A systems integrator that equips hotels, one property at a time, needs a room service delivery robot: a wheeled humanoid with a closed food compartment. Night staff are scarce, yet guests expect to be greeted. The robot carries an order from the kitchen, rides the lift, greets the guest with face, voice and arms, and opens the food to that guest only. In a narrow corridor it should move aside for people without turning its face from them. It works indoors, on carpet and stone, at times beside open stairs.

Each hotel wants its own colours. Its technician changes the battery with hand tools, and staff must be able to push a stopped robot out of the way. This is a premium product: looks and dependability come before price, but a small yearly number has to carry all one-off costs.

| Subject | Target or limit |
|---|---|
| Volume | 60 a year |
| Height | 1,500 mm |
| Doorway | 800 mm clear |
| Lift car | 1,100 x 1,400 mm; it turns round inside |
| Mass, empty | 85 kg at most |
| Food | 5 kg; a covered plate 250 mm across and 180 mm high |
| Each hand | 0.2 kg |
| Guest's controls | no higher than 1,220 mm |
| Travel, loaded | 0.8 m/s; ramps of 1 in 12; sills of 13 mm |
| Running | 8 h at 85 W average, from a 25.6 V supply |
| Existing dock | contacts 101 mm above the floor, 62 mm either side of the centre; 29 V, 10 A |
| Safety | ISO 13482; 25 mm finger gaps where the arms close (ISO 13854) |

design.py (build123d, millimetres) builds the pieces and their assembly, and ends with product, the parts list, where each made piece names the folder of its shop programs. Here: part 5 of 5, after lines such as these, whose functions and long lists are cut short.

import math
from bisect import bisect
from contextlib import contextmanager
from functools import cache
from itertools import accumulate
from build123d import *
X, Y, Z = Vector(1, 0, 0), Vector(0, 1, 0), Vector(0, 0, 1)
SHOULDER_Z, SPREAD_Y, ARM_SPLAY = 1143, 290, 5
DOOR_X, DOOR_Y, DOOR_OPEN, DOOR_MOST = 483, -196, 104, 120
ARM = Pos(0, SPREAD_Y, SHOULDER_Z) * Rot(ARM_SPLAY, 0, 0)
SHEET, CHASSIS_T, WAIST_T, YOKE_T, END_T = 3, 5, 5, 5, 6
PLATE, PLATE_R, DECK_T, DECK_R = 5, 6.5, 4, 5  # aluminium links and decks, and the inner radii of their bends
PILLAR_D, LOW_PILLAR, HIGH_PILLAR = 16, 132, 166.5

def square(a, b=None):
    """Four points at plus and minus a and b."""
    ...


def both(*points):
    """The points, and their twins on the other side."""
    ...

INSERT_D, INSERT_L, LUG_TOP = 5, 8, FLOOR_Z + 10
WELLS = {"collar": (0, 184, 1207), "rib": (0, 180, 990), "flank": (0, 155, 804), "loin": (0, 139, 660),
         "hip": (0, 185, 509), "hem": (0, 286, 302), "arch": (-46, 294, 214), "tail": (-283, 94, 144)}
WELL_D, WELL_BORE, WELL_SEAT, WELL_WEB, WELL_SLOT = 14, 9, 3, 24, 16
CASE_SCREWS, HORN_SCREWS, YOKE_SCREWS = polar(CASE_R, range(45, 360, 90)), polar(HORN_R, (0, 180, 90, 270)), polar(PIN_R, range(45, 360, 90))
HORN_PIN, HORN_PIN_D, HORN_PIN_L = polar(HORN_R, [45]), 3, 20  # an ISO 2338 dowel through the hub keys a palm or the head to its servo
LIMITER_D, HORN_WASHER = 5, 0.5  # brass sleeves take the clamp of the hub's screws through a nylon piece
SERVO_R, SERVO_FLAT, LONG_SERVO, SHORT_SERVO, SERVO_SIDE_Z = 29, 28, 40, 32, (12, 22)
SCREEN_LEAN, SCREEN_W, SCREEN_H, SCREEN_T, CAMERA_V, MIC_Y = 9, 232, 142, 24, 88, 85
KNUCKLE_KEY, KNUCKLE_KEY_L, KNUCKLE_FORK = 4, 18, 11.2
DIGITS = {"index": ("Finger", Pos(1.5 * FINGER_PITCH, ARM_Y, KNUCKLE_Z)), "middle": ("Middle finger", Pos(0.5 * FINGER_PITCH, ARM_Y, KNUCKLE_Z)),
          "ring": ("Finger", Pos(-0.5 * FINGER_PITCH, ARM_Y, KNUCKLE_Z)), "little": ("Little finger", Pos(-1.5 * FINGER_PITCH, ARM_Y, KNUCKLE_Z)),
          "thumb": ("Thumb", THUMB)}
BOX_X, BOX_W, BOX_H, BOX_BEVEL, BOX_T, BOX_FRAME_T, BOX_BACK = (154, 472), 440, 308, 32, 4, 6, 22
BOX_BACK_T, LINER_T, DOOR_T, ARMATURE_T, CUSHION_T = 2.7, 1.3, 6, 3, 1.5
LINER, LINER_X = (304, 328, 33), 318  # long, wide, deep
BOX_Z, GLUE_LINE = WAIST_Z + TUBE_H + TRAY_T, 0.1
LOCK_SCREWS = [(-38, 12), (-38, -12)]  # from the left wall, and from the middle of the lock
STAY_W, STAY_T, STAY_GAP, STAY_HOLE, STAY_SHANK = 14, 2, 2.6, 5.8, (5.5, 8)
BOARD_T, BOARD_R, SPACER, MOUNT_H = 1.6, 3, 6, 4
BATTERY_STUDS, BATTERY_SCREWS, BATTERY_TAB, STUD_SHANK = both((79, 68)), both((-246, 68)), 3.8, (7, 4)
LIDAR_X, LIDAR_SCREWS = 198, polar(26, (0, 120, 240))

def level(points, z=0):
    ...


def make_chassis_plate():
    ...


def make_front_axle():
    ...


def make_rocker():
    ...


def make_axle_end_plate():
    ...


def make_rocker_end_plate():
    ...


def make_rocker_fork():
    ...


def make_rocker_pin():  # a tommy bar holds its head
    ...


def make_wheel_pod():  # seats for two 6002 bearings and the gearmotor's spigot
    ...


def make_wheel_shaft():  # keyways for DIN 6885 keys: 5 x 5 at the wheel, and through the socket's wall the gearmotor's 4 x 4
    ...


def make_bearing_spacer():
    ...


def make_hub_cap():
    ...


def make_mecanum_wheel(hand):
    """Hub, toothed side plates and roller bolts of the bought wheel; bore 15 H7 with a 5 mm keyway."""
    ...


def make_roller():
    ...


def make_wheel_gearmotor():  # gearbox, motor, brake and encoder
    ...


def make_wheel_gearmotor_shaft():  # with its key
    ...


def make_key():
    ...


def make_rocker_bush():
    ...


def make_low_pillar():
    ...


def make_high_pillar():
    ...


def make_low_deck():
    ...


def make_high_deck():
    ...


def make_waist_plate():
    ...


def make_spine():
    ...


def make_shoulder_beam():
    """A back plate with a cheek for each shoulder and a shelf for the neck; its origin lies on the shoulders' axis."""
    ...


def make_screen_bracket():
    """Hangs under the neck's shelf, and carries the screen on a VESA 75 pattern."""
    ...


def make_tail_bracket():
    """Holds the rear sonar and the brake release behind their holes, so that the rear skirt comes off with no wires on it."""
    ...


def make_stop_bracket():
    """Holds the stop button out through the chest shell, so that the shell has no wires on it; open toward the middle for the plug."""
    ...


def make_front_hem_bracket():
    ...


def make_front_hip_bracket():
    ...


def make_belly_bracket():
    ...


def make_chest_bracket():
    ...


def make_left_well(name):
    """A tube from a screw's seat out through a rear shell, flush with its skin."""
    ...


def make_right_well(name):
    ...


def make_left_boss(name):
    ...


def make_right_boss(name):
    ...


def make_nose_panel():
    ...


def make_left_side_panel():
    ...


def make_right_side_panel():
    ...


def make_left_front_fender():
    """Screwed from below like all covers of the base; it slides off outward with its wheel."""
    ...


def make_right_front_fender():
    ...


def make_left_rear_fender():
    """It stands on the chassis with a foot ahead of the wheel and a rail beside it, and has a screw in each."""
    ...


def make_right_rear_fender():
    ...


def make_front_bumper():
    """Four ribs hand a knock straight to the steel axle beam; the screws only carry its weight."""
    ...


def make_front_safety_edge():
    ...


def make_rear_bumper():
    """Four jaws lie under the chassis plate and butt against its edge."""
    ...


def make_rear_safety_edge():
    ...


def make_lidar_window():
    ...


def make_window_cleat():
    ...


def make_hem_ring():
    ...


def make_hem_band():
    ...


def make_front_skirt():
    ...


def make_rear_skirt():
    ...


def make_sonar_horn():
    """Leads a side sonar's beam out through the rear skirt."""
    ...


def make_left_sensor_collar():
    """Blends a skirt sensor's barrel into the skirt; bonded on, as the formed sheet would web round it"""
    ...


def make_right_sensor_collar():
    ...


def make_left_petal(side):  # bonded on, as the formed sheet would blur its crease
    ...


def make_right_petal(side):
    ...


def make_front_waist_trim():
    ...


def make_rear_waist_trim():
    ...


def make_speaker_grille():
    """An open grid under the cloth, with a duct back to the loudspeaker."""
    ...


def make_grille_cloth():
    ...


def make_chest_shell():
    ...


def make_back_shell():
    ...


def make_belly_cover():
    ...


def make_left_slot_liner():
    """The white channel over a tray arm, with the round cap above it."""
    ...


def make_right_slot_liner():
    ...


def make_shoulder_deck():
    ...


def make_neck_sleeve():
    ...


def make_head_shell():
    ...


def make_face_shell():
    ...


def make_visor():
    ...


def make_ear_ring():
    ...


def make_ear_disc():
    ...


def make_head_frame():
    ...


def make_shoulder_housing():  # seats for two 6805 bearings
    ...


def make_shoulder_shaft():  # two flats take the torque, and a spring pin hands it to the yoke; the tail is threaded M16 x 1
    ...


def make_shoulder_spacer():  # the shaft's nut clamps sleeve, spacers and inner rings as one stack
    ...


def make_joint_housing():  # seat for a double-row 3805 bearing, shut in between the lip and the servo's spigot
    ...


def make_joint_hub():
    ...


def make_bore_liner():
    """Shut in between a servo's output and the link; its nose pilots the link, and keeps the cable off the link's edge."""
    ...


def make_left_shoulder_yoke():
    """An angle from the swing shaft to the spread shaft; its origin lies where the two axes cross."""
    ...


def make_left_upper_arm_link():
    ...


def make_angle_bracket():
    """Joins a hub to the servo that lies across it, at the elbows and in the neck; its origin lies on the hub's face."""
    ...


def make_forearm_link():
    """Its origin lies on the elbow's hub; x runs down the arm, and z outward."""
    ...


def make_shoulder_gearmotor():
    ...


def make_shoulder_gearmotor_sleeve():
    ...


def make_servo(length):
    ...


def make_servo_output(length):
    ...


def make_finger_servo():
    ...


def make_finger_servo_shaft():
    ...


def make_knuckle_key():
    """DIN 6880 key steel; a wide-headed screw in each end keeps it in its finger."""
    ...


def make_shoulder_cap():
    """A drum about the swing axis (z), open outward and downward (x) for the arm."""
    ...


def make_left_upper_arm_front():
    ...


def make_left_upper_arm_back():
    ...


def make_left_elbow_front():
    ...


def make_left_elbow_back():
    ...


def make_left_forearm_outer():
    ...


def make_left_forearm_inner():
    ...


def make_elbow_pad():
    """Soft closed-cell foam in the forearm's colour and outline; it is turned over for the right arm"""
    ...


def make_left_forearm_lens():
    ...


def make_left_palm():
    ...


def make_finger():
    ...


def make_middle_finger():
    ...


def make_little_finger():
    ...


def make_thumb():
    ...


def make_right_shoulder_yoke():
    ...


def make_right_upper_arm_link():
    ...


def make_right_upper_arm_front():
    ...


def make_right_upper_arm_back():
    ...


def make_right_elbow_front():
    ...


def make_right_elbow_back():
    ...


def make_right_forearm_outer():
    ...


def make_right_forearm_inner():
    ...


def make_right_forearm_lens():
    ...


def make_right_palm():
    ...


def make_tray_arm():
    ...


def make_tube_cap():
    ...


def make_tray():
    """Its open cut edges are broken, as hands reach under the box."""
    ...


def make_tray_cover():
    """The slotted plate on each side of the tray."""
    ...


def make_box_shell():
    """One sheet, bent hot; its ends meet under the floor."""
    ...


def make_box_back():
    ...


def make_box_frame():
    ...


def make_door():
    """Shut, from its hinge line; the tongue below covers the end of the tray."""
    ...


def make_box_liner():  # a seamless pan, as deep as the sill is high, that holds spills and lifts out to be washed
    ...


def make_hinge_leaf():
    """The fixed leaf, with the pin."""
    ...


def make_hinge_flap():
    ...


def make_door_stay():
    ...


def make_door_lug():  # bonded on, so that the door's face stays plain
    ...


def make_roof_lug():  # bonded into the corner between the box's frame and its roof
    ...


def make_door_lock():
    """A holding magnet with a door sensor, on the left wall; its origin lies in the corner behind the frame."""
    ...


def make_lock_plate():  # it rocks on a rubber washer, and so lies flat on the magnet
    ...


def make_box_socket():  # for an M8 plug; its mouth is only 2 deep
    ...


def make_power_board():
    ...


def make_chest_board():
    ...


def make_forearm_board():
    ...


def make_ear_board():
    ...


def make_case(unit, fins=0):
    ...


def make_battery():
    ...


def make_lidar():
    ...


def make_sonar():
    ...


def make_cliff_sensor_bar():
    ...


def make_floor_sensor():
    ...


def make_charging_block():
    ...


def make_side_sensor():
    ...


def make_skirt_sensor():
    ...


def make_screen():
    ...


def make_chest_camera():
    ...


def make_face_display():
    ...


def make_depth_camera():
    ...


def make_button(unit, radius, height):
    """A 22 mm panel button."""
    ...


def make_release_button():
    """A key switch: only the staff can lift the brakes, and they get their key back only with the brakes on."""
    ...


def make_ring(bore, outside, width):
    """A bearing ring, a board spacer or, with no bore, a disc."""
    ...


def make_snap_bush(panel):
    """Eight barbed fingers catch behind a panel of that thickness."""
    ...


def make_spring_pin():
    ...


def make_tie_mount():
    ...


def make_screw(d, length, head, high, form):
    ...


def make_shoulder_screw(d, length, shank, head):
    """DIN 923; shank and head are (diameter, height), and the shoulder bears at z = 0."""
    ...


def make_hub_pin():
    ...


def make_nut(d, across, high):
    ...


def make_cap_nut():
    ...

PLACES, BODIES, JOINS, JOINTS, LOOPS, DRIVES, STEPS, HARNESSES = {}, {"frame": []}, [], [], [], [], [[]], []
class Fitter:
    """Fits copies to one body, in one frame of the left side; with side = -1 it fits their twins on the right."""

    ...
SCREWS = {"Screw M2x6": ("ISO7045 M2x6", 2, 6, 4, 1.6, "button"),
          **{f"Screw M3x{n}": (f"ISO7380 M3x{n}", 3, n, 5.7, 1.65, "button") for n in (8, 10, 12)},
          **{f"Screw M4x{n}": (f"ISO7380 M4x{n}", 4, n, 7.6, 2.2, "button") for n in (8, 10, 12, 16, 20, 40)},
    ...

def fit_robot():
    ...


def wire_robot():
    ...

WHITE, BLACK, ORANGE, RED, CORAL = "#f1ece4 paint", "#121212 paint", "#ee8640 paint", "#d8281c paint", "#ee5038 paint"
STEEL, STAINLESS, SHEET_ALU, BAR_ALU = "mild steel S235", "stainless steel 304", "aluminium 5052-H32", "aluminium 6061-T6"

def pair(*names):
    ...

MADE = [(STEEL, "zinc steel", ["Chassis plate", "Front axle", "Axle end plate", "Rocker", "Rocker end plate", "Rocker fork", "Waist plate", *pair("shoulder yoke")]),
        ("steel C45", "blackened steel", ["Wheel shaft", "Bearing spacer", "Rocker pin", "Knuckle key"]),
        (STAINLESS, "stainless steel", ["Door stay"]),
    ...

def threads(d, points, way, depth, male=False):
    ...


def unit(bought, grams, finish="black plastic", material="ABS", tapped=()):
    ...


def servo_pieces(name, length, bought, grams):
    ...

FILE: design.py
def list_pieces():
    made = {name: {"folder": name.lower().replace(" ", "_"), "material": material, "finish": finish} for material, finish, names in MADE for name in names}
    for name, length in (("Low pillar", LOW_PILLAR), ("High pillar", HIGH_PILLAR)):
        made[name]["threads"] = threads(8, [(0, 0, 0)], Z, 15) + threads(8, [(0, 0, length + 2.5)], Z, 12.5, True)
    made["Knuckle key"]["threads"] = [t for way in (X, -X) for t in threads(2, [way * KNUCKLE_KEY_L / 2], -way, 5)]
    for name in pair(*(f"{name} well" for name in WELLS)):
        made[name]["inside"] = "#f1ece4 plastic"
    wheel_motor = "brushless servo gearmotor 24 V 60 W 3000 rpm, planetary gearbox 25:1, 3.8 N m, keyed 12 mm shaft, encoder, spring-applied brake 0.3 N m"
    worm = "worm servo gearmotor 24 V 30 W, self-locking gearbox 300:1, 15 N m, hollow output, slip clutch, absolute encoder, RS-485 driver"
    finger = "micro worm servo 5 V, gearbox 380:1, 0.1 N m, square hollow output with slip clutch 0.3 N m, potentiometer, serial bus driver"
    hinge = "friction torque hinge 40 mm, 0.4 N m"
    edge = "self-adhesive pressure-sensitive safety edge 8 x 8 with end resistor"
    bought = {
        "Wheel gearmotor": unit(wheel_motor, 1870, "dark grey paint", BAR_ALU, threads(4, CASE_SCREWS, -Z, 9)),
        "Wheel gearmotor shaft": unit(wheel_motor, 30, "steel", "steel C45"),
        "Shoulder gearmotor": unit(worm, 520, "dark grey paint", BAR_ALU, threads(4, CASE_SCREWS, -Z, 12)),
        "Shoulder gearmotor sleeve": unit(worm, 90, "steel", "steel C45"),
        **servo_pieces("Long servo", LONG_SERVO, "hollow-shaft bus servo 24 V 12 W, gearbox 350:1, 5 N m, power-off brake, absolute encoder, RS-485 driver", 250),
        **servo_pieces("Short servo", SHORT_SERVO, "hollow-shaft bus servo 24 V 6 W, gearbox 250:1, 2 N m, absolute encoder, RS-485 driver", 160),
        "Finger servo": unit(finger, 13, "light grey plastic", "PA6-GF30", threads(2, [(0, -6, 13)], Y, 12)),
        "Finger servo shaft": unit(finger, 1, "steel", "steel C45"),
        "Knuckle screw": unit("wafer head screw M2x4, head 7 x 0.6, with nylon locking patch", 0.3, "zinc steel", STEEL, threads(2, [(0, 0, 0)], -Z, 4, True)),
        "Compression limiter": unit("knurled heat-set compression limiter for M3, 3.4 x 5 x 5", 0.5, "brass", "brass C360"),
        "Hub pin": {"bought": f"ISO2338 {HORN_PIN_D}x{HORN_PIN_L}"}, "Hub washer": {"bought": "ISO7089 M3"},
        "Battery stud": unit("shoulder screw DIN 923 M5x4 with nylon locking patch", 4, "zinc steel", STEEL, threads(5, [(0, 0, 0)], -Z, 7, True)),
        "Stay screw": unit("brass shoulder screw DIN 923 M4x8 with nylon locking patch", 3, "nickel", "brass C360", threads(4, [(0, 0, 0)], -Z, 5, True)),
        "Hinge leaf": unit(hinge, 18, WHITE, "zinc"), "Hinge flap": unit(hinge, 14, WHITE, "zinc"),
        "Key": unit("parallel key DIN 6885 A 5x5x30", 6, "steel", "steel C45"),
        "Spring pin": unit("slotted spring pin ISO 8752 4x10", 0.6, "blackened steel", "spring steel"),
        "Rocker bush": unit("flanged bronze bush 12 x 16 x 6.5", 7, "bronze", "sintered bronze"),
        "Rocker buffer": unit("self-adhesive rubber buffer 20 x 7", 3, "black rubber", "rubber"),
        "Board spacer": unit("nylon spacer 3.2 x 6 x 6", 0.2, "white plastic", "PA6"),
        "Box socket": unit("sealed panel socket M8, 4 poles, M16x1", 12, "nickel", "brass C360", threads(16, [(0, 0, 0)], -Z, 12, True)),
        "Socket nut": unit("panel nut M16x1", 3, "nickel", "brass C360", threads(16, [(0, 0, 0)], Z, 3)),
        "Armature cushion": unit("rubber washer 3.2 x 12 x 1.5", 0.2, "black rubber", "rubber"),
        "Tube cap": unit("ribbed plug for a 40 x 20 tube", 5, material="PA6"),
        **{f"{end} waist trim": unit("self-adhesive EPDM edging strip 9 x 1.5, cut from the roll", 8, "dark grey rubber", "rubber EPDM") for end in ("Front", "Rear")},
        "Well plug": unit("push-in silicone plug for a 9 mm hole", 0.2, "#f1ece4 rubber", "silicone"),
        "Grille cloth": unit("acoustic cloth disc 196 mm with an adhesive rim", 6, "#9a948e plastic", "cloth"),
        "Chassis bush": unit("nylon snap bush for a 24 mm hole in a 5 mm panel", 1.5, material="PA6"),
        "Deck bush": unit("nylon snap bush for a 24 mm hole in a 4 mm panel", 1.4, material="PA6"),
        "Tie mount": unit("self-adhesive cable tie mount 10 x 10", 0.3, "white plastic", "PA6"),
        "Sensor window": unit("infrared filter window 12 x 2", 0.3, "black plastic", "acrylic"),
        "Forearm window": unit("infrared filter window 16 x 2", 0.5, "black plastic", "acrylic"),
        "Camera window": unit("clear anti-reflective camera window 12 x 2", 0.3, "clear", "acrylic"),
        "Battery": unit("LiFePO4 battery 25.6 V 30 Ah with 40 A protection board, RS-485 gauge and separate charge port", 7000),
        "Wheel driver": unit("two-axis brushless servo driver 24 V 2 x 10 A, CAN, brake outputs with a 24 V release input", 380, "dark grey paint", BAR_ALU),
        "Motion controller": unit("motion controller 24 V 2 W with six-axis inertial unit, CAN and sensor inputs", 180, "aluminium", BAR_ALU),
        "Speaker": unit("boxed loudspeaker 4 ohm 20 W", 950),
        "Navigation computer": unit("fanless computer 24 V 20 W with CAN, RS-485, I/O and audio amplifier", 1100, "dark grey paint", BAR_ALU),
        "Router": unit("Wi-Fi and 4G router 12 V 4 W", 130, "light grey plastic"),
        "Lidar": unit("lidar scanner 5 V 2 W, 25 m", 190, tapped=threads(3, LIDAR_SCREWS, -Z, 7)),
        "Sonar": unit("ultrasonic sensor 5 V", 15, "white plastic"),
        "Cliff sensor bar": unit("triple infrared time-of-flight cliff sensor 5 V", 60),
        "Floor sensor": unit("twin infrared time-of-flight cliff sensor 5 V", 35),
        "Sensor hub": unit("CAN sensor hub 24 V 1 W", 60),
        "Front safety edge": unit(edge + ", 360 long", 18, "#f1ece4 rubber", "rubber"), "Rear safety edge": unit(edge + ", 320 long", 16, "#f1ece4 rubber", "rubber"),
        "Charging block": unit("dock contact block 29 V 10 A with infrared beacon receiver", 140, "nickel", "brass C260"),
        "Side sensor": unit("twin infrared range sensor 5 V", 40),
        "Skirt sensor": unit("ultrasonic barrel sensor 5 V", 25, "#f0c8bc plastic", tapped=threads(3, both((0, 10, 0)), X, 7)),
        "Screen": unit("10.1 inch touch panel computer 24 V 15 W, VESA 75", 850, "#17121c plastic", tapped=threads(4, level(square(37.5), -SCREEN_T), Z, 9)),
        "Chest camera": unit("USB camera and microphone array 5 V 1 W", 45, tapped=threads(3, [(30, 0), (-30, 0)], Z, 7)),
        "Face display": unit("eye display 5 V 2 W with 2 A supply input, self-powered USB hub and two lamp outputs", 90, tapped=threads(3, both((0, 46, 20)), X, 7)),
        "Depth camera": unit("USB depth and colour camera 5 V 2 W", 75, tapped=threads(3, both((0, 30, 0)), X, 7)),
        "Stop button": unit("emergency stop button 22 mm, two NC contacts 24 V 2 A", 35, "red plastic", tapped=threads(22, [(0, 0, 0)], -Z, 16, True)),
        "Power button": unit("latching power switch 22 mm 24 V 2 A", 25, "#1f9a6c plastic", tapped=threads(22, [(0, 0, 0)], -Z, 16, True)),
        "Release button": unit("key switch 22 mm 24 V 2 A, key withdrawn only when off", 40, "steel", tapped=threads(22, [(0, 0, 0)], -Z, 16, True)),
        "Button nut": unit("panel nut M22x1", 5, "nickel", "brass C360", threads(22, [(0, 0, 0)], Z, 3)),
        "Door lock": unit("potted permanent magnet lock 200 N, released by 24 V 5 W, with door sensor", 220, "#161c1c paint", BAR_ALU, threads(3, [(0, y, z) for y, z in LOCK_SCREWS], -X, 8)),
        "Lock plate": unit("armature plate 24 x 40 x 3 for a holding magnet", 22, "zinc steel", STEEL),
        "Shaft nut": {"bought": "ISO4035 M16x1 with nylon locking patch"}, "Lock nut M8": {"bought": "ISO7040 M8"},
        "Lock nut M10": {"bought": "ISO7040 M10"}, "Washer M10": {"bought": "ISO7089 M10"}, "Washer M4": {"bought": "ISO7089 M4"},
        "Washer M3": unit("DIN 7349 heavy washer 3.2 x 9 x 1", 0.4, "stainless steel", STAINLESS),
        "Lock nut M3": {"bought": "ISO10511 M3"}, "Cap nut M3": {"bought": "DIN1587 M3"}, "Insert M4": {"bought": f"INSERT M4x{INSERT_L}"}}
    for hand in ("Left", "Right"):
        wheel = f"mecanum wheel 152 mm, {hand.lower()}-handed, 12 ball-bearing rollers, 40 kg"
        bought |= {hand + " hand wheel": unit(wheel, 1000, "stainless steel", STAINLESS), hand + " hand roller": unit(wheel, 35, "black rubber", "TPU")}
    bought |= {f"Bearing {size} {ring} ring": {"bought": f"BEARING {size}"} for size in (6002, 6805) for ring in ("inner", "outer")}
    bought |= {f"Bearing 3805 {ring} ring": unit("double-row angular contact ball bearing 3805-2RS, 25 x 37 x 10", grams, "steel", "steel C45")
               for ring, grams in (("inner", 12), ("outer", 20))}
    return made | bought | {name: {"bought": row[0] + " with nylon locking patch" * row[0].startswith("ISO")} for name, row in SCREWS.items()}


def copies(name, piece):
    return [place * piece for place in PLACES[name]]


if __name__ == "__main__":
    fit_robot()
    wire_robot()
    assembly = Compound(children=[
        *copies("Chassis plate", make_chassis_plate()),  # Chassis plate
        *copies("Front axle", make_front_axle()),  # Front axle
        *copies("Axle end plate", make_axle_end_plate()),  # Axle end plate
        *copies("Rocker", make_rocker()),  # Rocker
        *copies("Rocker end plate", make_rocker_end_plate()),  # Rocker end plate
        *copies("Rocker fork", make_rocker_fork()),  # Rocker fork
        *copies("Waist plate", make_waist_plate()),  # Waist plate
        *copies("Left shoulder yoke", make_left_shoulder_yoke()),  # Left shoulder yoke
        *copies("Right shoulder yoke", make_right_shoulder_yoke()),  # Right shoulder yoke
        *copies("Wheel shaft", make_wheel_shaft()),  # Wheel shaft
        *copies("Bearing spacer", make_bearing_spacer()),  # Bearing spacer
        *copies("Rocker pin", make_rocker_pin()),  # Rocker pin
        *copies("Low pillar", make_low_pillar()),  # Low pillar
        *copies("High pillar", make_high_pillar()),  # High pillar
        *copies("Wheel pod", make_wheel_pod()),  # Wheel pod
        *copies("Hub cap", make_hub_cap()),  # Hub cap
        *copies("Shoulder housing", make_shoulder_housing()),  # Shoulder housing
        *copies("Shoulder spacer", make_shoulder_spacer()),  # Shoulder spacer
        *copies("Joint housing", make_joint_housing()),  # Joint housing
        *copies("Joint hub", make_joint_hub()),  # Joint hub
        *copies("Tray arm", make_tray_arm()),  # Tray arm
        *copies("Shoulder shaft", make_shoulder_shaft()),  # Shoulder shaft
        *copies("Spine", make_spine()),  # Spine
        *copies("Low deck", make_low_deck()),  # Low deck
        *copies("High deck", make_high_deck()),  # High deck
        *copies("Shoulder beam", make_shoulder_beam()),  # Shoulder beam
        *copies("Screen bracket", make_screen_bracket()),  # Screen bracket
        *copies("Angle bracket", make_angle_bracket()),  # Angle bracket
        *copies("Forearm link", make_forearm_link()),  # Forearm link
        *copies("Tray", make_tray()),  # Tray
        *copies("Left upper arm link", make_left_upper_arm_link()),  # Left upper arm link
        *copies("Right upper arm link", make_right_upper_arm_link()),  # Right upper arm link
        *copies("Box liner", make_box_liner()),  # Box liner
        *copies("Front skirt", make_front_skirt()),  # Front skirt
        *copies("Rear skirt", make_rear_skirt()),  # Rear skirt
        *copies("Chest shell", make_chest_shell()),  # Chest shell
        *copies("Back shell", make_back_shell()),  # Back shell
        *copies("Hem ring", make_hem_ring()),  # Hem ring
        *copies("Box shell", make_box_shell()),  # Box shell
        *copies("Box back", make_box_back()),  # Box back
        *copies("Box frame", make_box_frame()),  # Box frame

        *copies("Door", make_door()),  # Door
        *copies("Tray cover", make_tray_cover()),  # Tray cover
        *copies("Door stay", make_door_stay()),  # Door stay
        *copies("Door lug", make_door_lug()),  # Door lug
        *copies("Roof lug", make_roof_lug()),  # Roof lug
        *copies("Visor", make_visor()),  # Visor
        *copies("Lidar window", make_lidar_window()),  # Lidar window
        *copies("Hem band", make_hem_band()),  # Hem band
        *copies("Ear disc", make_ear_disc()),  # Ear disc
        *copies("Ear ring", make_ear_ring()),  # Ear ring
        *copies("Bore liner", make_bore_liner()),  # Bore liner
        *copies("Left forearm lens", make_left_forearm_lens()),  # Left forearm lens
        *copies("Right forearm lens", make_right_forearm_lens()),  # Right forearm lens
        *copies("Nose panel", make_nose_panel()),  # Nose panel
        *copies("Left side panel", make_left_side_panel()),  # Left side panel
        *copies("Right side panel", make_right_side_panel()),  # Right side panel
        *copies("Left front fender", make_left_front_fender()),  # Left front fender
        *copies("Right front fender", make_right_front_fender()),  # Right front fender
        *copies("Left rear fender", make_left_rear_fender()),  # Left rear fender
        *copies("Right rear fender", make_right_rear_fender()),  # Right rear fender
        *copies("Shoulder cap", make_shoulder_cap()),  # Shoulder cap
        *copies("Speaker grille", make_speaker_grille()),  # Speaker grille
        *copies("Front bumper", make_front_bumper()),  # Front bumper
        *copies("Rear bumper", make_rear_bumper()),  # Rear bumper
        *copies("Shoulder deck", make_shoulder_deck()),  # Shoulder deck
        *copies("Neck sleeve", make_neck_sleeve()),  # Neck sleeve
        *copies("Head shell", make_head_shell()),  # Head shell
        *copies("Face shell", make_face_shell()),  # Face shell
        *copies("Left slot liner", make_left_slot_liner()),  # Left slot liner
        *copies("Right slot liner", make_right_slot_liner()),  # Right slot liner
        *copies("Left upper arm front", make_left_upper_arm_front()),  # Left upper arm front
        *copies("Right upper arm front", make_right_upper_arm_front()),  # Right upper arm front
        *copies("Left upper arm back", make_left_upper_arm_back()),  # Left upper arm back
        *copies("Right upper arm back", make_right_upper_arm_back()),  # Right upper arm back
        *copies("Left elbow front", make_left_elbow_front()),  # Left elbow front
        *copies("Right elbow front", make_right_elbow_front()),  # Right elbow front
        *copies("Left elbow back", make_left_elbow_back()),  # Left elbow back
        *copies("Right elbow back", make_right_elbow_back()),  # Right elbow back
        *copies("Left forearm outer", make_left_forearm_outer()),  # Left forearm outer
        *copies("Right forearm outer", make_right_forearm_outer()),  # Right forearm outer
        *copies("Left forearm inner", make_left_forearm_inner()),  # Left forearm inner
        *copies("Right forearm inner", make_right_forearm_inner()),  # Right forearm inner
        *copies("Elbow pad", make_elbow_pad()),  # Elbow pad
        *copies("Head frame", make_head_frame()),  # Head frame
        *copies("Finger", make_finger()),  # Finger
        *copies("Middle finger", make_middle_finger()),  # Middle finger
        *copies("Little finger", make_little_finger()),  # Little finger
        *copies("Thumb", make_thumb()),  # Thumb
        *copies("Left palm", make_left_palm()),  # Left palm
        *copies("Right palm", make_right_palm()),  # Right palm
        *copies("Front hem bracket", make_front_hem_bracket()),  # Front hem bracket
        *copies("Front hip bracket", make_front_hip_bracket()),  # Front hip bracket
        *copies("Belly bracket", make_belly_bracket()),  # Belly bracket
        *copies("Chest bracket", make_chest_bracket()),  # Chest bracket
        *copies("Tail bracket", make_tail_bracket()),  # Tail bracket
        *copies("Stop bracket", make_stop_bracket()),  # Stop bracket
        *copies("Window cleat", make_window_cleat()),  # Window cleat
        *copies("Sonar horn", make_sonar_horn()),  # Sonar horn
        *copies("Belly cover", make_belly_cover()),  # Belly cover
        *copies("Front waist trim", make_front_waist_trim()),  # Front waist trim
        *copies("Rear waist trim", make_rear_waist_trim()),  # Rear waist trim
        *copies("Left sensor collar", make_left_sensor_collar()),  # Left sensor collar
        *copies("Right sensor collar", make_right_sensor_collar()),  # Right sensor collar
        *copies("Left front petal", make_left_petal(1)),  # Left front petal
        *copies("Right front petal", make_right_petal(1)),  # Right front petal
        *copies("Left rear petal", make_left_petal(-1)),  # Left rear petal
        *copies("Right rear petal", make_right_petal(-1)),  # Right rear petal
        *copies("Left collar well", make_left_well("collar")),  # Left collar well
        *copies("Right collar well", make_right_well("collar")),  # Right collar well
        *copies("Left rib well", make_left_well("rib")),  # Left rib well
        *copies("Right rib well", make_right_well("rib")),  # Right rib well
        *copies("Left flank well", make_left_well("flank")),  # Left flank well
        *copies("Right flank well", make_right_well("flank")),  # Right flank well
        *copies("Left loin well", make_left_well("loin")),  # Left loin well
        *copies("Right loin well", make_right_well("loin")),  # Right loin well
        *copies("Left hip well", make_left_well("hip")),  # Left hip well
        *copies("Right hip well", make_right_well("hip")),  # Right hip well
        *copies("Left hem well", make_left_well("hem")),  # Left hem well
        *copies("Right hem well", make_right_well("hem")),  # Right hem well
        *copies("Left arch well", make_left_well("arch")),  # Left arch well
        *copies("Right arch well", make_right_well("arch")),  # Right arch well
        *copies("Left tail well", make_left_well("tail")),  # Left tail well
        *copies("Right tail well", make_right_well("tail")),  # Right tail well
        *copies("Left collar boss", make_left_boss("collar")),  # Left collar boss
        *copies("Right collar boss", make_right_boss("collar")),  # Right collar boss
        *copies("Left rib boss", make_left_boss("rib")),  # Left rib boss
        *copies("Right rib boss", make_right_boss("rib")),  # Right rib boss
        *copies("Left flank boss", make_left_boss("flank")),  # Left flank boss
        *copies("Right flank boss", make_right_boss("flank")),  # Right flank boss
        *copies("Left loin boss", make_left_boss("loin")),  # Left loin boss
        *copies("Right loin boss", make_right_boss("loin")),  # Right loin boss
        *copies("Left hip boss", make_left_boss("hip")),  # Left hip boss
        *copies("Right hip boss", make_right_boss("hip")),  # Right hip boss
        *copies("Left hem boss", make_left_boss("hem")),  # Left hem boss
        *copies("Right hem boss", make_right_boss("hem")),  # Right hem boss
        *copies("Power board", make_power_board()),  # Power board
        *copies("Chest board", make_chest_board()),  # Chest board
        *copies("Forearm board", make_forearm_board()),  # Forearm board
        *copies("Ear board", make_ear_board()),  # Ear board
        *copies("Wheel gearmotor", make_wheel_gearmotor()),  # Wheel gearmotor
        *copies("Wheel gearmotor shaft", make_wheel_gearmotor_shaft()),  # Wheel gearmotor shaft
        *copies("Shoulder gearmotor", make_shoulder_gearmotor()),  # Shoulder gearmotor
        *copies("Shoulder gearmotor sleeve", make_shoulder_gearmotor_sleeve()),  # Shoulder gearmotor sleeve
        *copies("Long servo", make_servo(LONG_SERVO)),  # Long servo
        *copies("Long servo output", make_servo_output(LONG_SERVO)),  # Long servo output
        *copies("Short servo", make_servo(SHORT_SERVO)),  # Short servo
        *copies("Short servo output", make_servo_output(SHORT_SERVO)),  # Short servo output
        *copies("Finger servo", make_finger_servo()),  # Finger servo
        *copies("Finger servo shaft", make_finger_servo_shaft()),  # Finger servo shaft
        *copies("Hinge leaf", make_hinge_leaf()),  # Hinge leaf
        *copies("Hinge flap", make_hinge_flap()),  # Hinge flap
        *copies("Key", make_key()),  # Key
        *copies("Knuckle key", make_knuckle_key()),  # Knuckle key
        *copies("Knuckle screw", make_screw(2, 4, 7, 0.6, "cap")),  # Knuckle screw
        *copies("Hub pin", make_hub_pin()),  # Hub pin
        *copies("Compression limiter", make_ring(3.4, LIMITER_D, PLATE)),  # Compression limiter
        *copies("Hub washer", make_ring(3.2, 7, HORN_WASHER)),  # Hub washer
        *copies("Battery stud", make_shoulder_screw(5, 7, STUD_SHANK, (11, 2.7))),  # Battery stud
        *copies("Stay screw", make_shoulder_screw(4, 5, STAY_SHANK, (8.5, 2.4))),  # Stay screw
        *copies("Spring pin", make_spring_pin()),  # Spring pin
        *copies("Rocker bush", make_rocker_bush()),  # Rocker bush
        *copies("Rocker buffer", make_ring(0, 20, 7)),  # Rocker buffer
        *copies("Board spacer", make_ring(3.2, 6, SPACER)),  # Board spacer
        *copies("Chassis bush", make_snap_bush(CHASSIS_T)),  # Chassis bush
        *copies("Deck bush", make_snap_bush(DECK_T)),  # Deck bush
        *copies("Tie mount", make_tie_mount()),  # Tie mount
        *copies("Sensor window", make_ring(0, 12, 2)),  # Sensor window
        *copies("Forearm window", make_ring(0, 16, 2)),  # Forearm window
        *copies("Camera window", make_ring(0, 12, 2)),  # Camera window
        *copies("Grille cloth", make_grille_cloth()),  # Grille cloth
        *copies("Well plug", make_ring(0, WELL_BORE + 0.6, 3)),  # Well plug
        *copies("Tube cap", make_tube_cap()),  # Tube cap
        *copies("Battery", make_battery()),  # Battery
        *copies("Wheel driver", make_case("Wheel driver", 6)),  # Wheel driver
        *copies("Motion controller", make_case("Motion controller")),  # Motion controller
        *copies("Speaker", make_case("Speaker")),  # Speaker
        *copies("Navigation computer", make_case("Navigation computer", 14)),  # Navigation computer
        *copies("Router", make_case("Router")),  # Router
        *copies("Lidar", make_lidar()),  # Lidar
        *copies("Sonar", make_sonar()),  # Sonar
        *copies("Cliff sensor bar", make_cliff_sensor_bar()),  # Cliff sensor bar
        *copies("Floor sensor", make_floor_sensor()),  # Floor sensor
        *copies("Sensor hub", make_case("Sensor hub")),  # Sensor hub
        *copies("Front safety edge", make_front_safety_edge()),  # Front safety edge
        *copies("Rear safety edge", make_rear_safety_edge()),  # Rear safety edge
        *copies("Charging block", make_charging_block()),  # Charging block
        *copies("Side sensor", make_side_sensor()),  # Side sensor
        *copies("Skirt sensor", make_skirt_sensor()),  # Skirt sensor
        *copies("Screen", make_screen()),  # Screen
        *copies("Chest camera", make_chest_camera()),  # Chest camera
        *copies("Face display", make_face_display()),  # Face display
        *copies("Depth camera", make_depth_camera()),  # Depth camera
        *copies("Stop button", make_button("Stop button", 20, 12)),  # Stop button
        *copies("Power button", make_button("Power button", 15, 6)),  # Power button
        *copies("Release button", make_release_button()),  # Release button
        *copies("Button nut", make_nut(22, 25, 3)),  # Button nut
        *copies("Door lock", make_door_lock()),  # Door lock
        *copies("Lock plate", make_lock_plate()),  # Lock plate
        *copies("Armature cushion", make_ring(3.2, 12, CUSHION_T)),  # Armature cushion
        *copies("Box socket", make_box_socket()),  # Box socket
        *copies("Socket nut", make_nut(16, 19, 3)),  # Socket nut
        *copies("Shaft nut", make_nut(16, 24, 8)),  # Shaft nut
        *copies("Lock nut M8", make_nut(8, 13, 9.2)),  # Lock nut M8
        *copies("Lock nut M10", make_nut(10, 16, 11.4)),  # Lock nut M10
        *copies("Washer M10", make_ring(10.5, 20, 2)),  # Washer M10
        *copies("Washer M4", make_ring(4.3, 9, 0.8)),  # Washer M4
        *copies("Washer M3", make_ring(3.2, 9, 1)),  # Washer M3
        *copies("Lock nut M3", make_nut(3, 5.5, 4)),  # Lock nut M3
        *copies("Cap nut M3", make_cap_nut()),  # Cap nut M3
        *copies("Insert M4", make_ring(4, INSERT_D, -INSERT_L)),  # Insert M4
        *copies("Left hand wheel", make_mecanum_wheel(1)),  # Left hand wheel
        *copies("Left hand roller", make_roller()),  # Left hand roller
        *copies("Right hand wheel", make_mecanum_wheel(-1)),  # Right hand wheel
        *copies("Right hand roller", make_roller()),  # Right hand roller
        *copies("Bearing 6002 inner ring", make_ring(15, 20.4, 9)),  # Bearing 6002 inner ring
        *copies("Bearing 6002 outer ring", make_ring(21, 32, 9)),  # Bearing 6002 outer ring
        *copies("Bearing 6805 inner ring", make_ring(25, 28.8, 7)),  # Bearing 6805 inner ring
        *copies("Bearing 6805 outer ring", make_ring(29.3, 37, 7)),  # Bearing 6805 outer ring
        *copies("Bearing 3805 inner ring", make_ring(25, 28.8, 10)),  # Bearing 3805 inner ring
        *copies("Bearing 3805 outer ring", make_ring(29, 37, 10)),  # Bearing 3805 outer ring
        *copies("Screw M2x6", make_screw(*SCREWS["Screw M2x6"][1:])),  # Screw M2x6
        *copies("Screw M3x8", make_screw(*SCREWS["Screw M3x8"][1:])),  # Screw M3x8
        *copies("Screw M3x10", make_screw(*SCREWS["Screw M3x10"][1:])),  # Screw M3x10
        *copies("Screw M3x12", make_screw(*SCREWS["Screw M3x12"][1:])),  # Screw M3x12
        *copies("Screw M4x8", make_screw(*SCREWS["Screw M4x8"][1:])),  # Screw M4x8
        *copies("Screw M4x10", make_screw(*SCREWS["Screw M4x10"][1:])),  # Screw M4x10
        *copies("Screw M4x12", make_screw(*SCREWS["Screw M4x12"][1:])),  # Screw M4x12
        *copies("Screw M4x16", make_screw(*SCREWS["Screw M4x16"][1:])),  # Screw M4x16
        *copies("Screw M4x20", make_screw(*SCREWS["Screw M4x20"][1:])),  # Screw M4x20
        *copies("Screw M3x22", make_screw(*SCREWS["Screw M3x22"][1:])),  # Screw M3x22
        *copies("Screw M4x40", make_screw(*SCREWS["Screw M4x40"][1:])),  # Screw M4x40
        *copies("Screw M5x8", make_screw(*SCREWS["Screw M5x8"][1:])),  # Screw M5x8
        *copies("Screw M5x10", make_screw(*SCREWS["Screw M5x10"][1:])),  # Screw M5x10
        *copies("Screw M5x12", make_screw(*SCREWS["Screw M5x12"][1:])),  # Screw M5x12
        *copies("Screw M8x16", make_screw(*SCREWS["Screw M8x16"][1:])),  # Screw M8x16
        *copies("Sunk screw M3x16", make_screw(*SCREWS["Sunk screw M3x16"][1:])),  # Sunk screw M3x16
        *copies("Sunk screw M3x12", make_screw(*SCREWS["Sunk screw M3x12"][1:])),  # Sunk screw M3x12
        *copies("Sunk screw M4x10", make_screw(*SCREWS["Sunk screw M4x10"][1:])),  # Sunk screw M4x10
        *copies("Sunk screw M4x12", make_screw(*SCREWS["Sunk screw M4x12"][1:])),  # Sunk screw M4x12
        *copies("Sunk screw M5x10", make_screw(*SCREWS["Sunk screw M5x10"][1:])),  # Sunk screw M5x10
        *copies("Sunk screw M6x16", make_screw(*SCREWS["Sunk screw M6x16"][1:])),  # Sunk screw M6x16
        *copies("Shell screw", make_screw(*SCREWS["Shell screw"][1:])),  # Shell screw
        *copies("Link screw", make_screw(*SCREWS["Link screw"][1:])),  # Link screw
        *copies("Bracket screw", make_screw(*SCREWS["Bracket screw"][1:])),  # Bracket screw
    ])

    WHEELS = [f"{end} {hand} wheel" for end in ("front", "rear") for hand in ("left", "right")]
    LEFT_DIGITS = ["left thumb", *(f"left {name} finger" for name in DIGITS if name != "thumb")]
    WAVE = {"left shoulder swing": 75, "left shoulder spread": 30, "left elbow": 80, "right shoulder spread": 38, "right shoulder swing": 25, "right elbow": 50}
    product = {
        "name": "Hotel room service delivery robot, humanoid on mecanum wheels",
        "yearly": 60,
        "pieces": list_pieces(),
        "bodies": BODIES,
        "joins": JOINS,
        "joints": sorted(JOINTS, key=lambda joint: list(BODIES).index(joint["moves"])),
        "loops": LOOPS,
        "drives": DRIVES,  # the shoulders hold by their worms; spread, twist, wrist and neck turn are set below what their units give
        "stops": [{"joint": "door", "at": DOOR_OPEN, "between": ["Lock plate-1", "Door lock-1"]},
                  {"joint": "door", "at": DOOR_OPEN - DOOR_MOST, "between": ["Door stay-1", "Stay screw-1"]},
                  {"joint": "rocker", "at": 3, "between": ["Rocker-1", "Rocker buffer-1"]},
                  {"joint": "rocker", "at": -3, "between": ["Rocker-1", "Rocker buffer-2"]}],
        "rolls": {"along": [1, 0, 0], "wheels": [[wheel, *(name for name in BODIES[wheel] if "roller" in name)] for wheel in WHEELS]},
        "tools": [{"on": "Box liner-1", "at": [LINER_X, 0, BOX_Z + BOX_T + LINER_T], "payload_kg": 5},
                  *({"on": f"{hand} palm-1", "at": Fitter(frame=ARM, side=side).point((0, 9, -636)), "payload_kg": 0.2} for hand, side in (("Left", 1), ("Right", -1)))],
        "carries": [{"on": ["Box liner-1"], "newtons": 50}],
        "order": STEPS[0],
        # Rails, all from the 25.6 V battery (Battery, AWG12) through the power board's 25 A fuse; all motors at their rating take 18 A:
        #   KEY 3 A, always on, to the power switch; its return ON pulls K1, which gives +24V: computer, screen, motion controller, stop loop.
        #   +12V 2 A from the board's converter: router.  +5V 2 A from each forearm board: finger servos and lens LEDs.
        #   +5V 2 A from the chest board's converter (Neck): the head, which takes 1.04 A.
        #   VLEFT and VRIGHT 7.5 A each to the wheel drivers; VARM 15 A (AWG14) to the chest board, and from there 5 A to each arm (3.8 A
        #   at its rating, 7.5 A for seconds; AWG20, then AWG22) and 2 A to the neck. All three lie behind the 30 A relays K2 and K3 in series,
        #   whose coils hang on the two contacts of the stop button (Stop button, Trunk). The board's supervisor reads both contacts and both
        #   relays, precharges the rail, and lets the relays close again only on a reset from the screen (Status).
        #   PUSH 2 A to the release key, behind K5, whose coil hangs on the stop loop; its return FREE lifts the wheel brakes and keeps K2 and K3
        #   open (Brake release, driver supply). The stop button and the power switch each drop K5, and so put the brakes back whatever the key does.
        #   DOCK 10 A from the contacts through an ideal diode to the battery's charge port (Dock, Charging), which is always open: a flat or
        #   switched-off robot charges with no help from its logic, and off the dock the contacts are dead, which tells the supervisor that it has left.
        #   The battery's gauge and thermistor are read over RS-485 (Battery data, Status).
        # Wheel motors, their brakes and encoders: the driver of their side (front and rear motor cables); the brakes fall in without power.
        # Shoulder gearmotors and the servos of twist, elbow, wrist and neck hold their own drivers, encoders and brakes, on the computer's RS-485
        #   bus (Trunk; arm feed, shoulder, upper arm, twist, elbow, wrist; Neck feed, Neck). Finger servos: their forearm board (hand).
        # Front and side sonars, side sensors, front cliff bar and safety edge: motion controller. Side and rear cliff sensors, rear safety edge
        #   and dock beacon: its sensor hub. A drop or a pressed edge takes ENABLE off both wheel drivers.
        # Lidar, skirt sensors, rear sonar, speaker, door lock and its sensor (Box feed, Lock): computer.
        # Chest camera: USB of the screen. Face display: data from the screen's USB, power from the chest board; it feeds the depth camera and the
        #   ear boards from that supply. There is no fan.
        "harnesses": HARNESSES,
        "show": [{"move": {"door": DOOR_OPEN, "neck nod": 12, "left shoulder spread": -ARM_SPLAY, "right shoulder spread": -ARM_SPLAY}, "seconds": 1},
                 {"move": {"roll": 600, "neck nod": 0}, "seconds": 1.6},
                 {"move": {**WAVE, "neck turn": 35}, "seconds": 1.7},
                 {"move": {"left arm twist": -35, "left wrist": 60, "right arm twist": -30, "right wrist": -60, **dict.fromkeys(LEFT_DIGITS, 45)}, "seconds": 0.8},
                 {"move": dict.fromkeys([*WAVE, *LEFT_DIGITS, "left arm twist", "left wrist", "right arm twist", "right wrist", "neck turn"], 0), "seconds": 1.7},
                 {"move": {"door": 0, "neck nod": 10}, "seconds": 1}],
        "spec": {"grams": 66000, "size": [None, None, 1500], "volts": 25.6, "watts": 85, "run_hours": 8}}
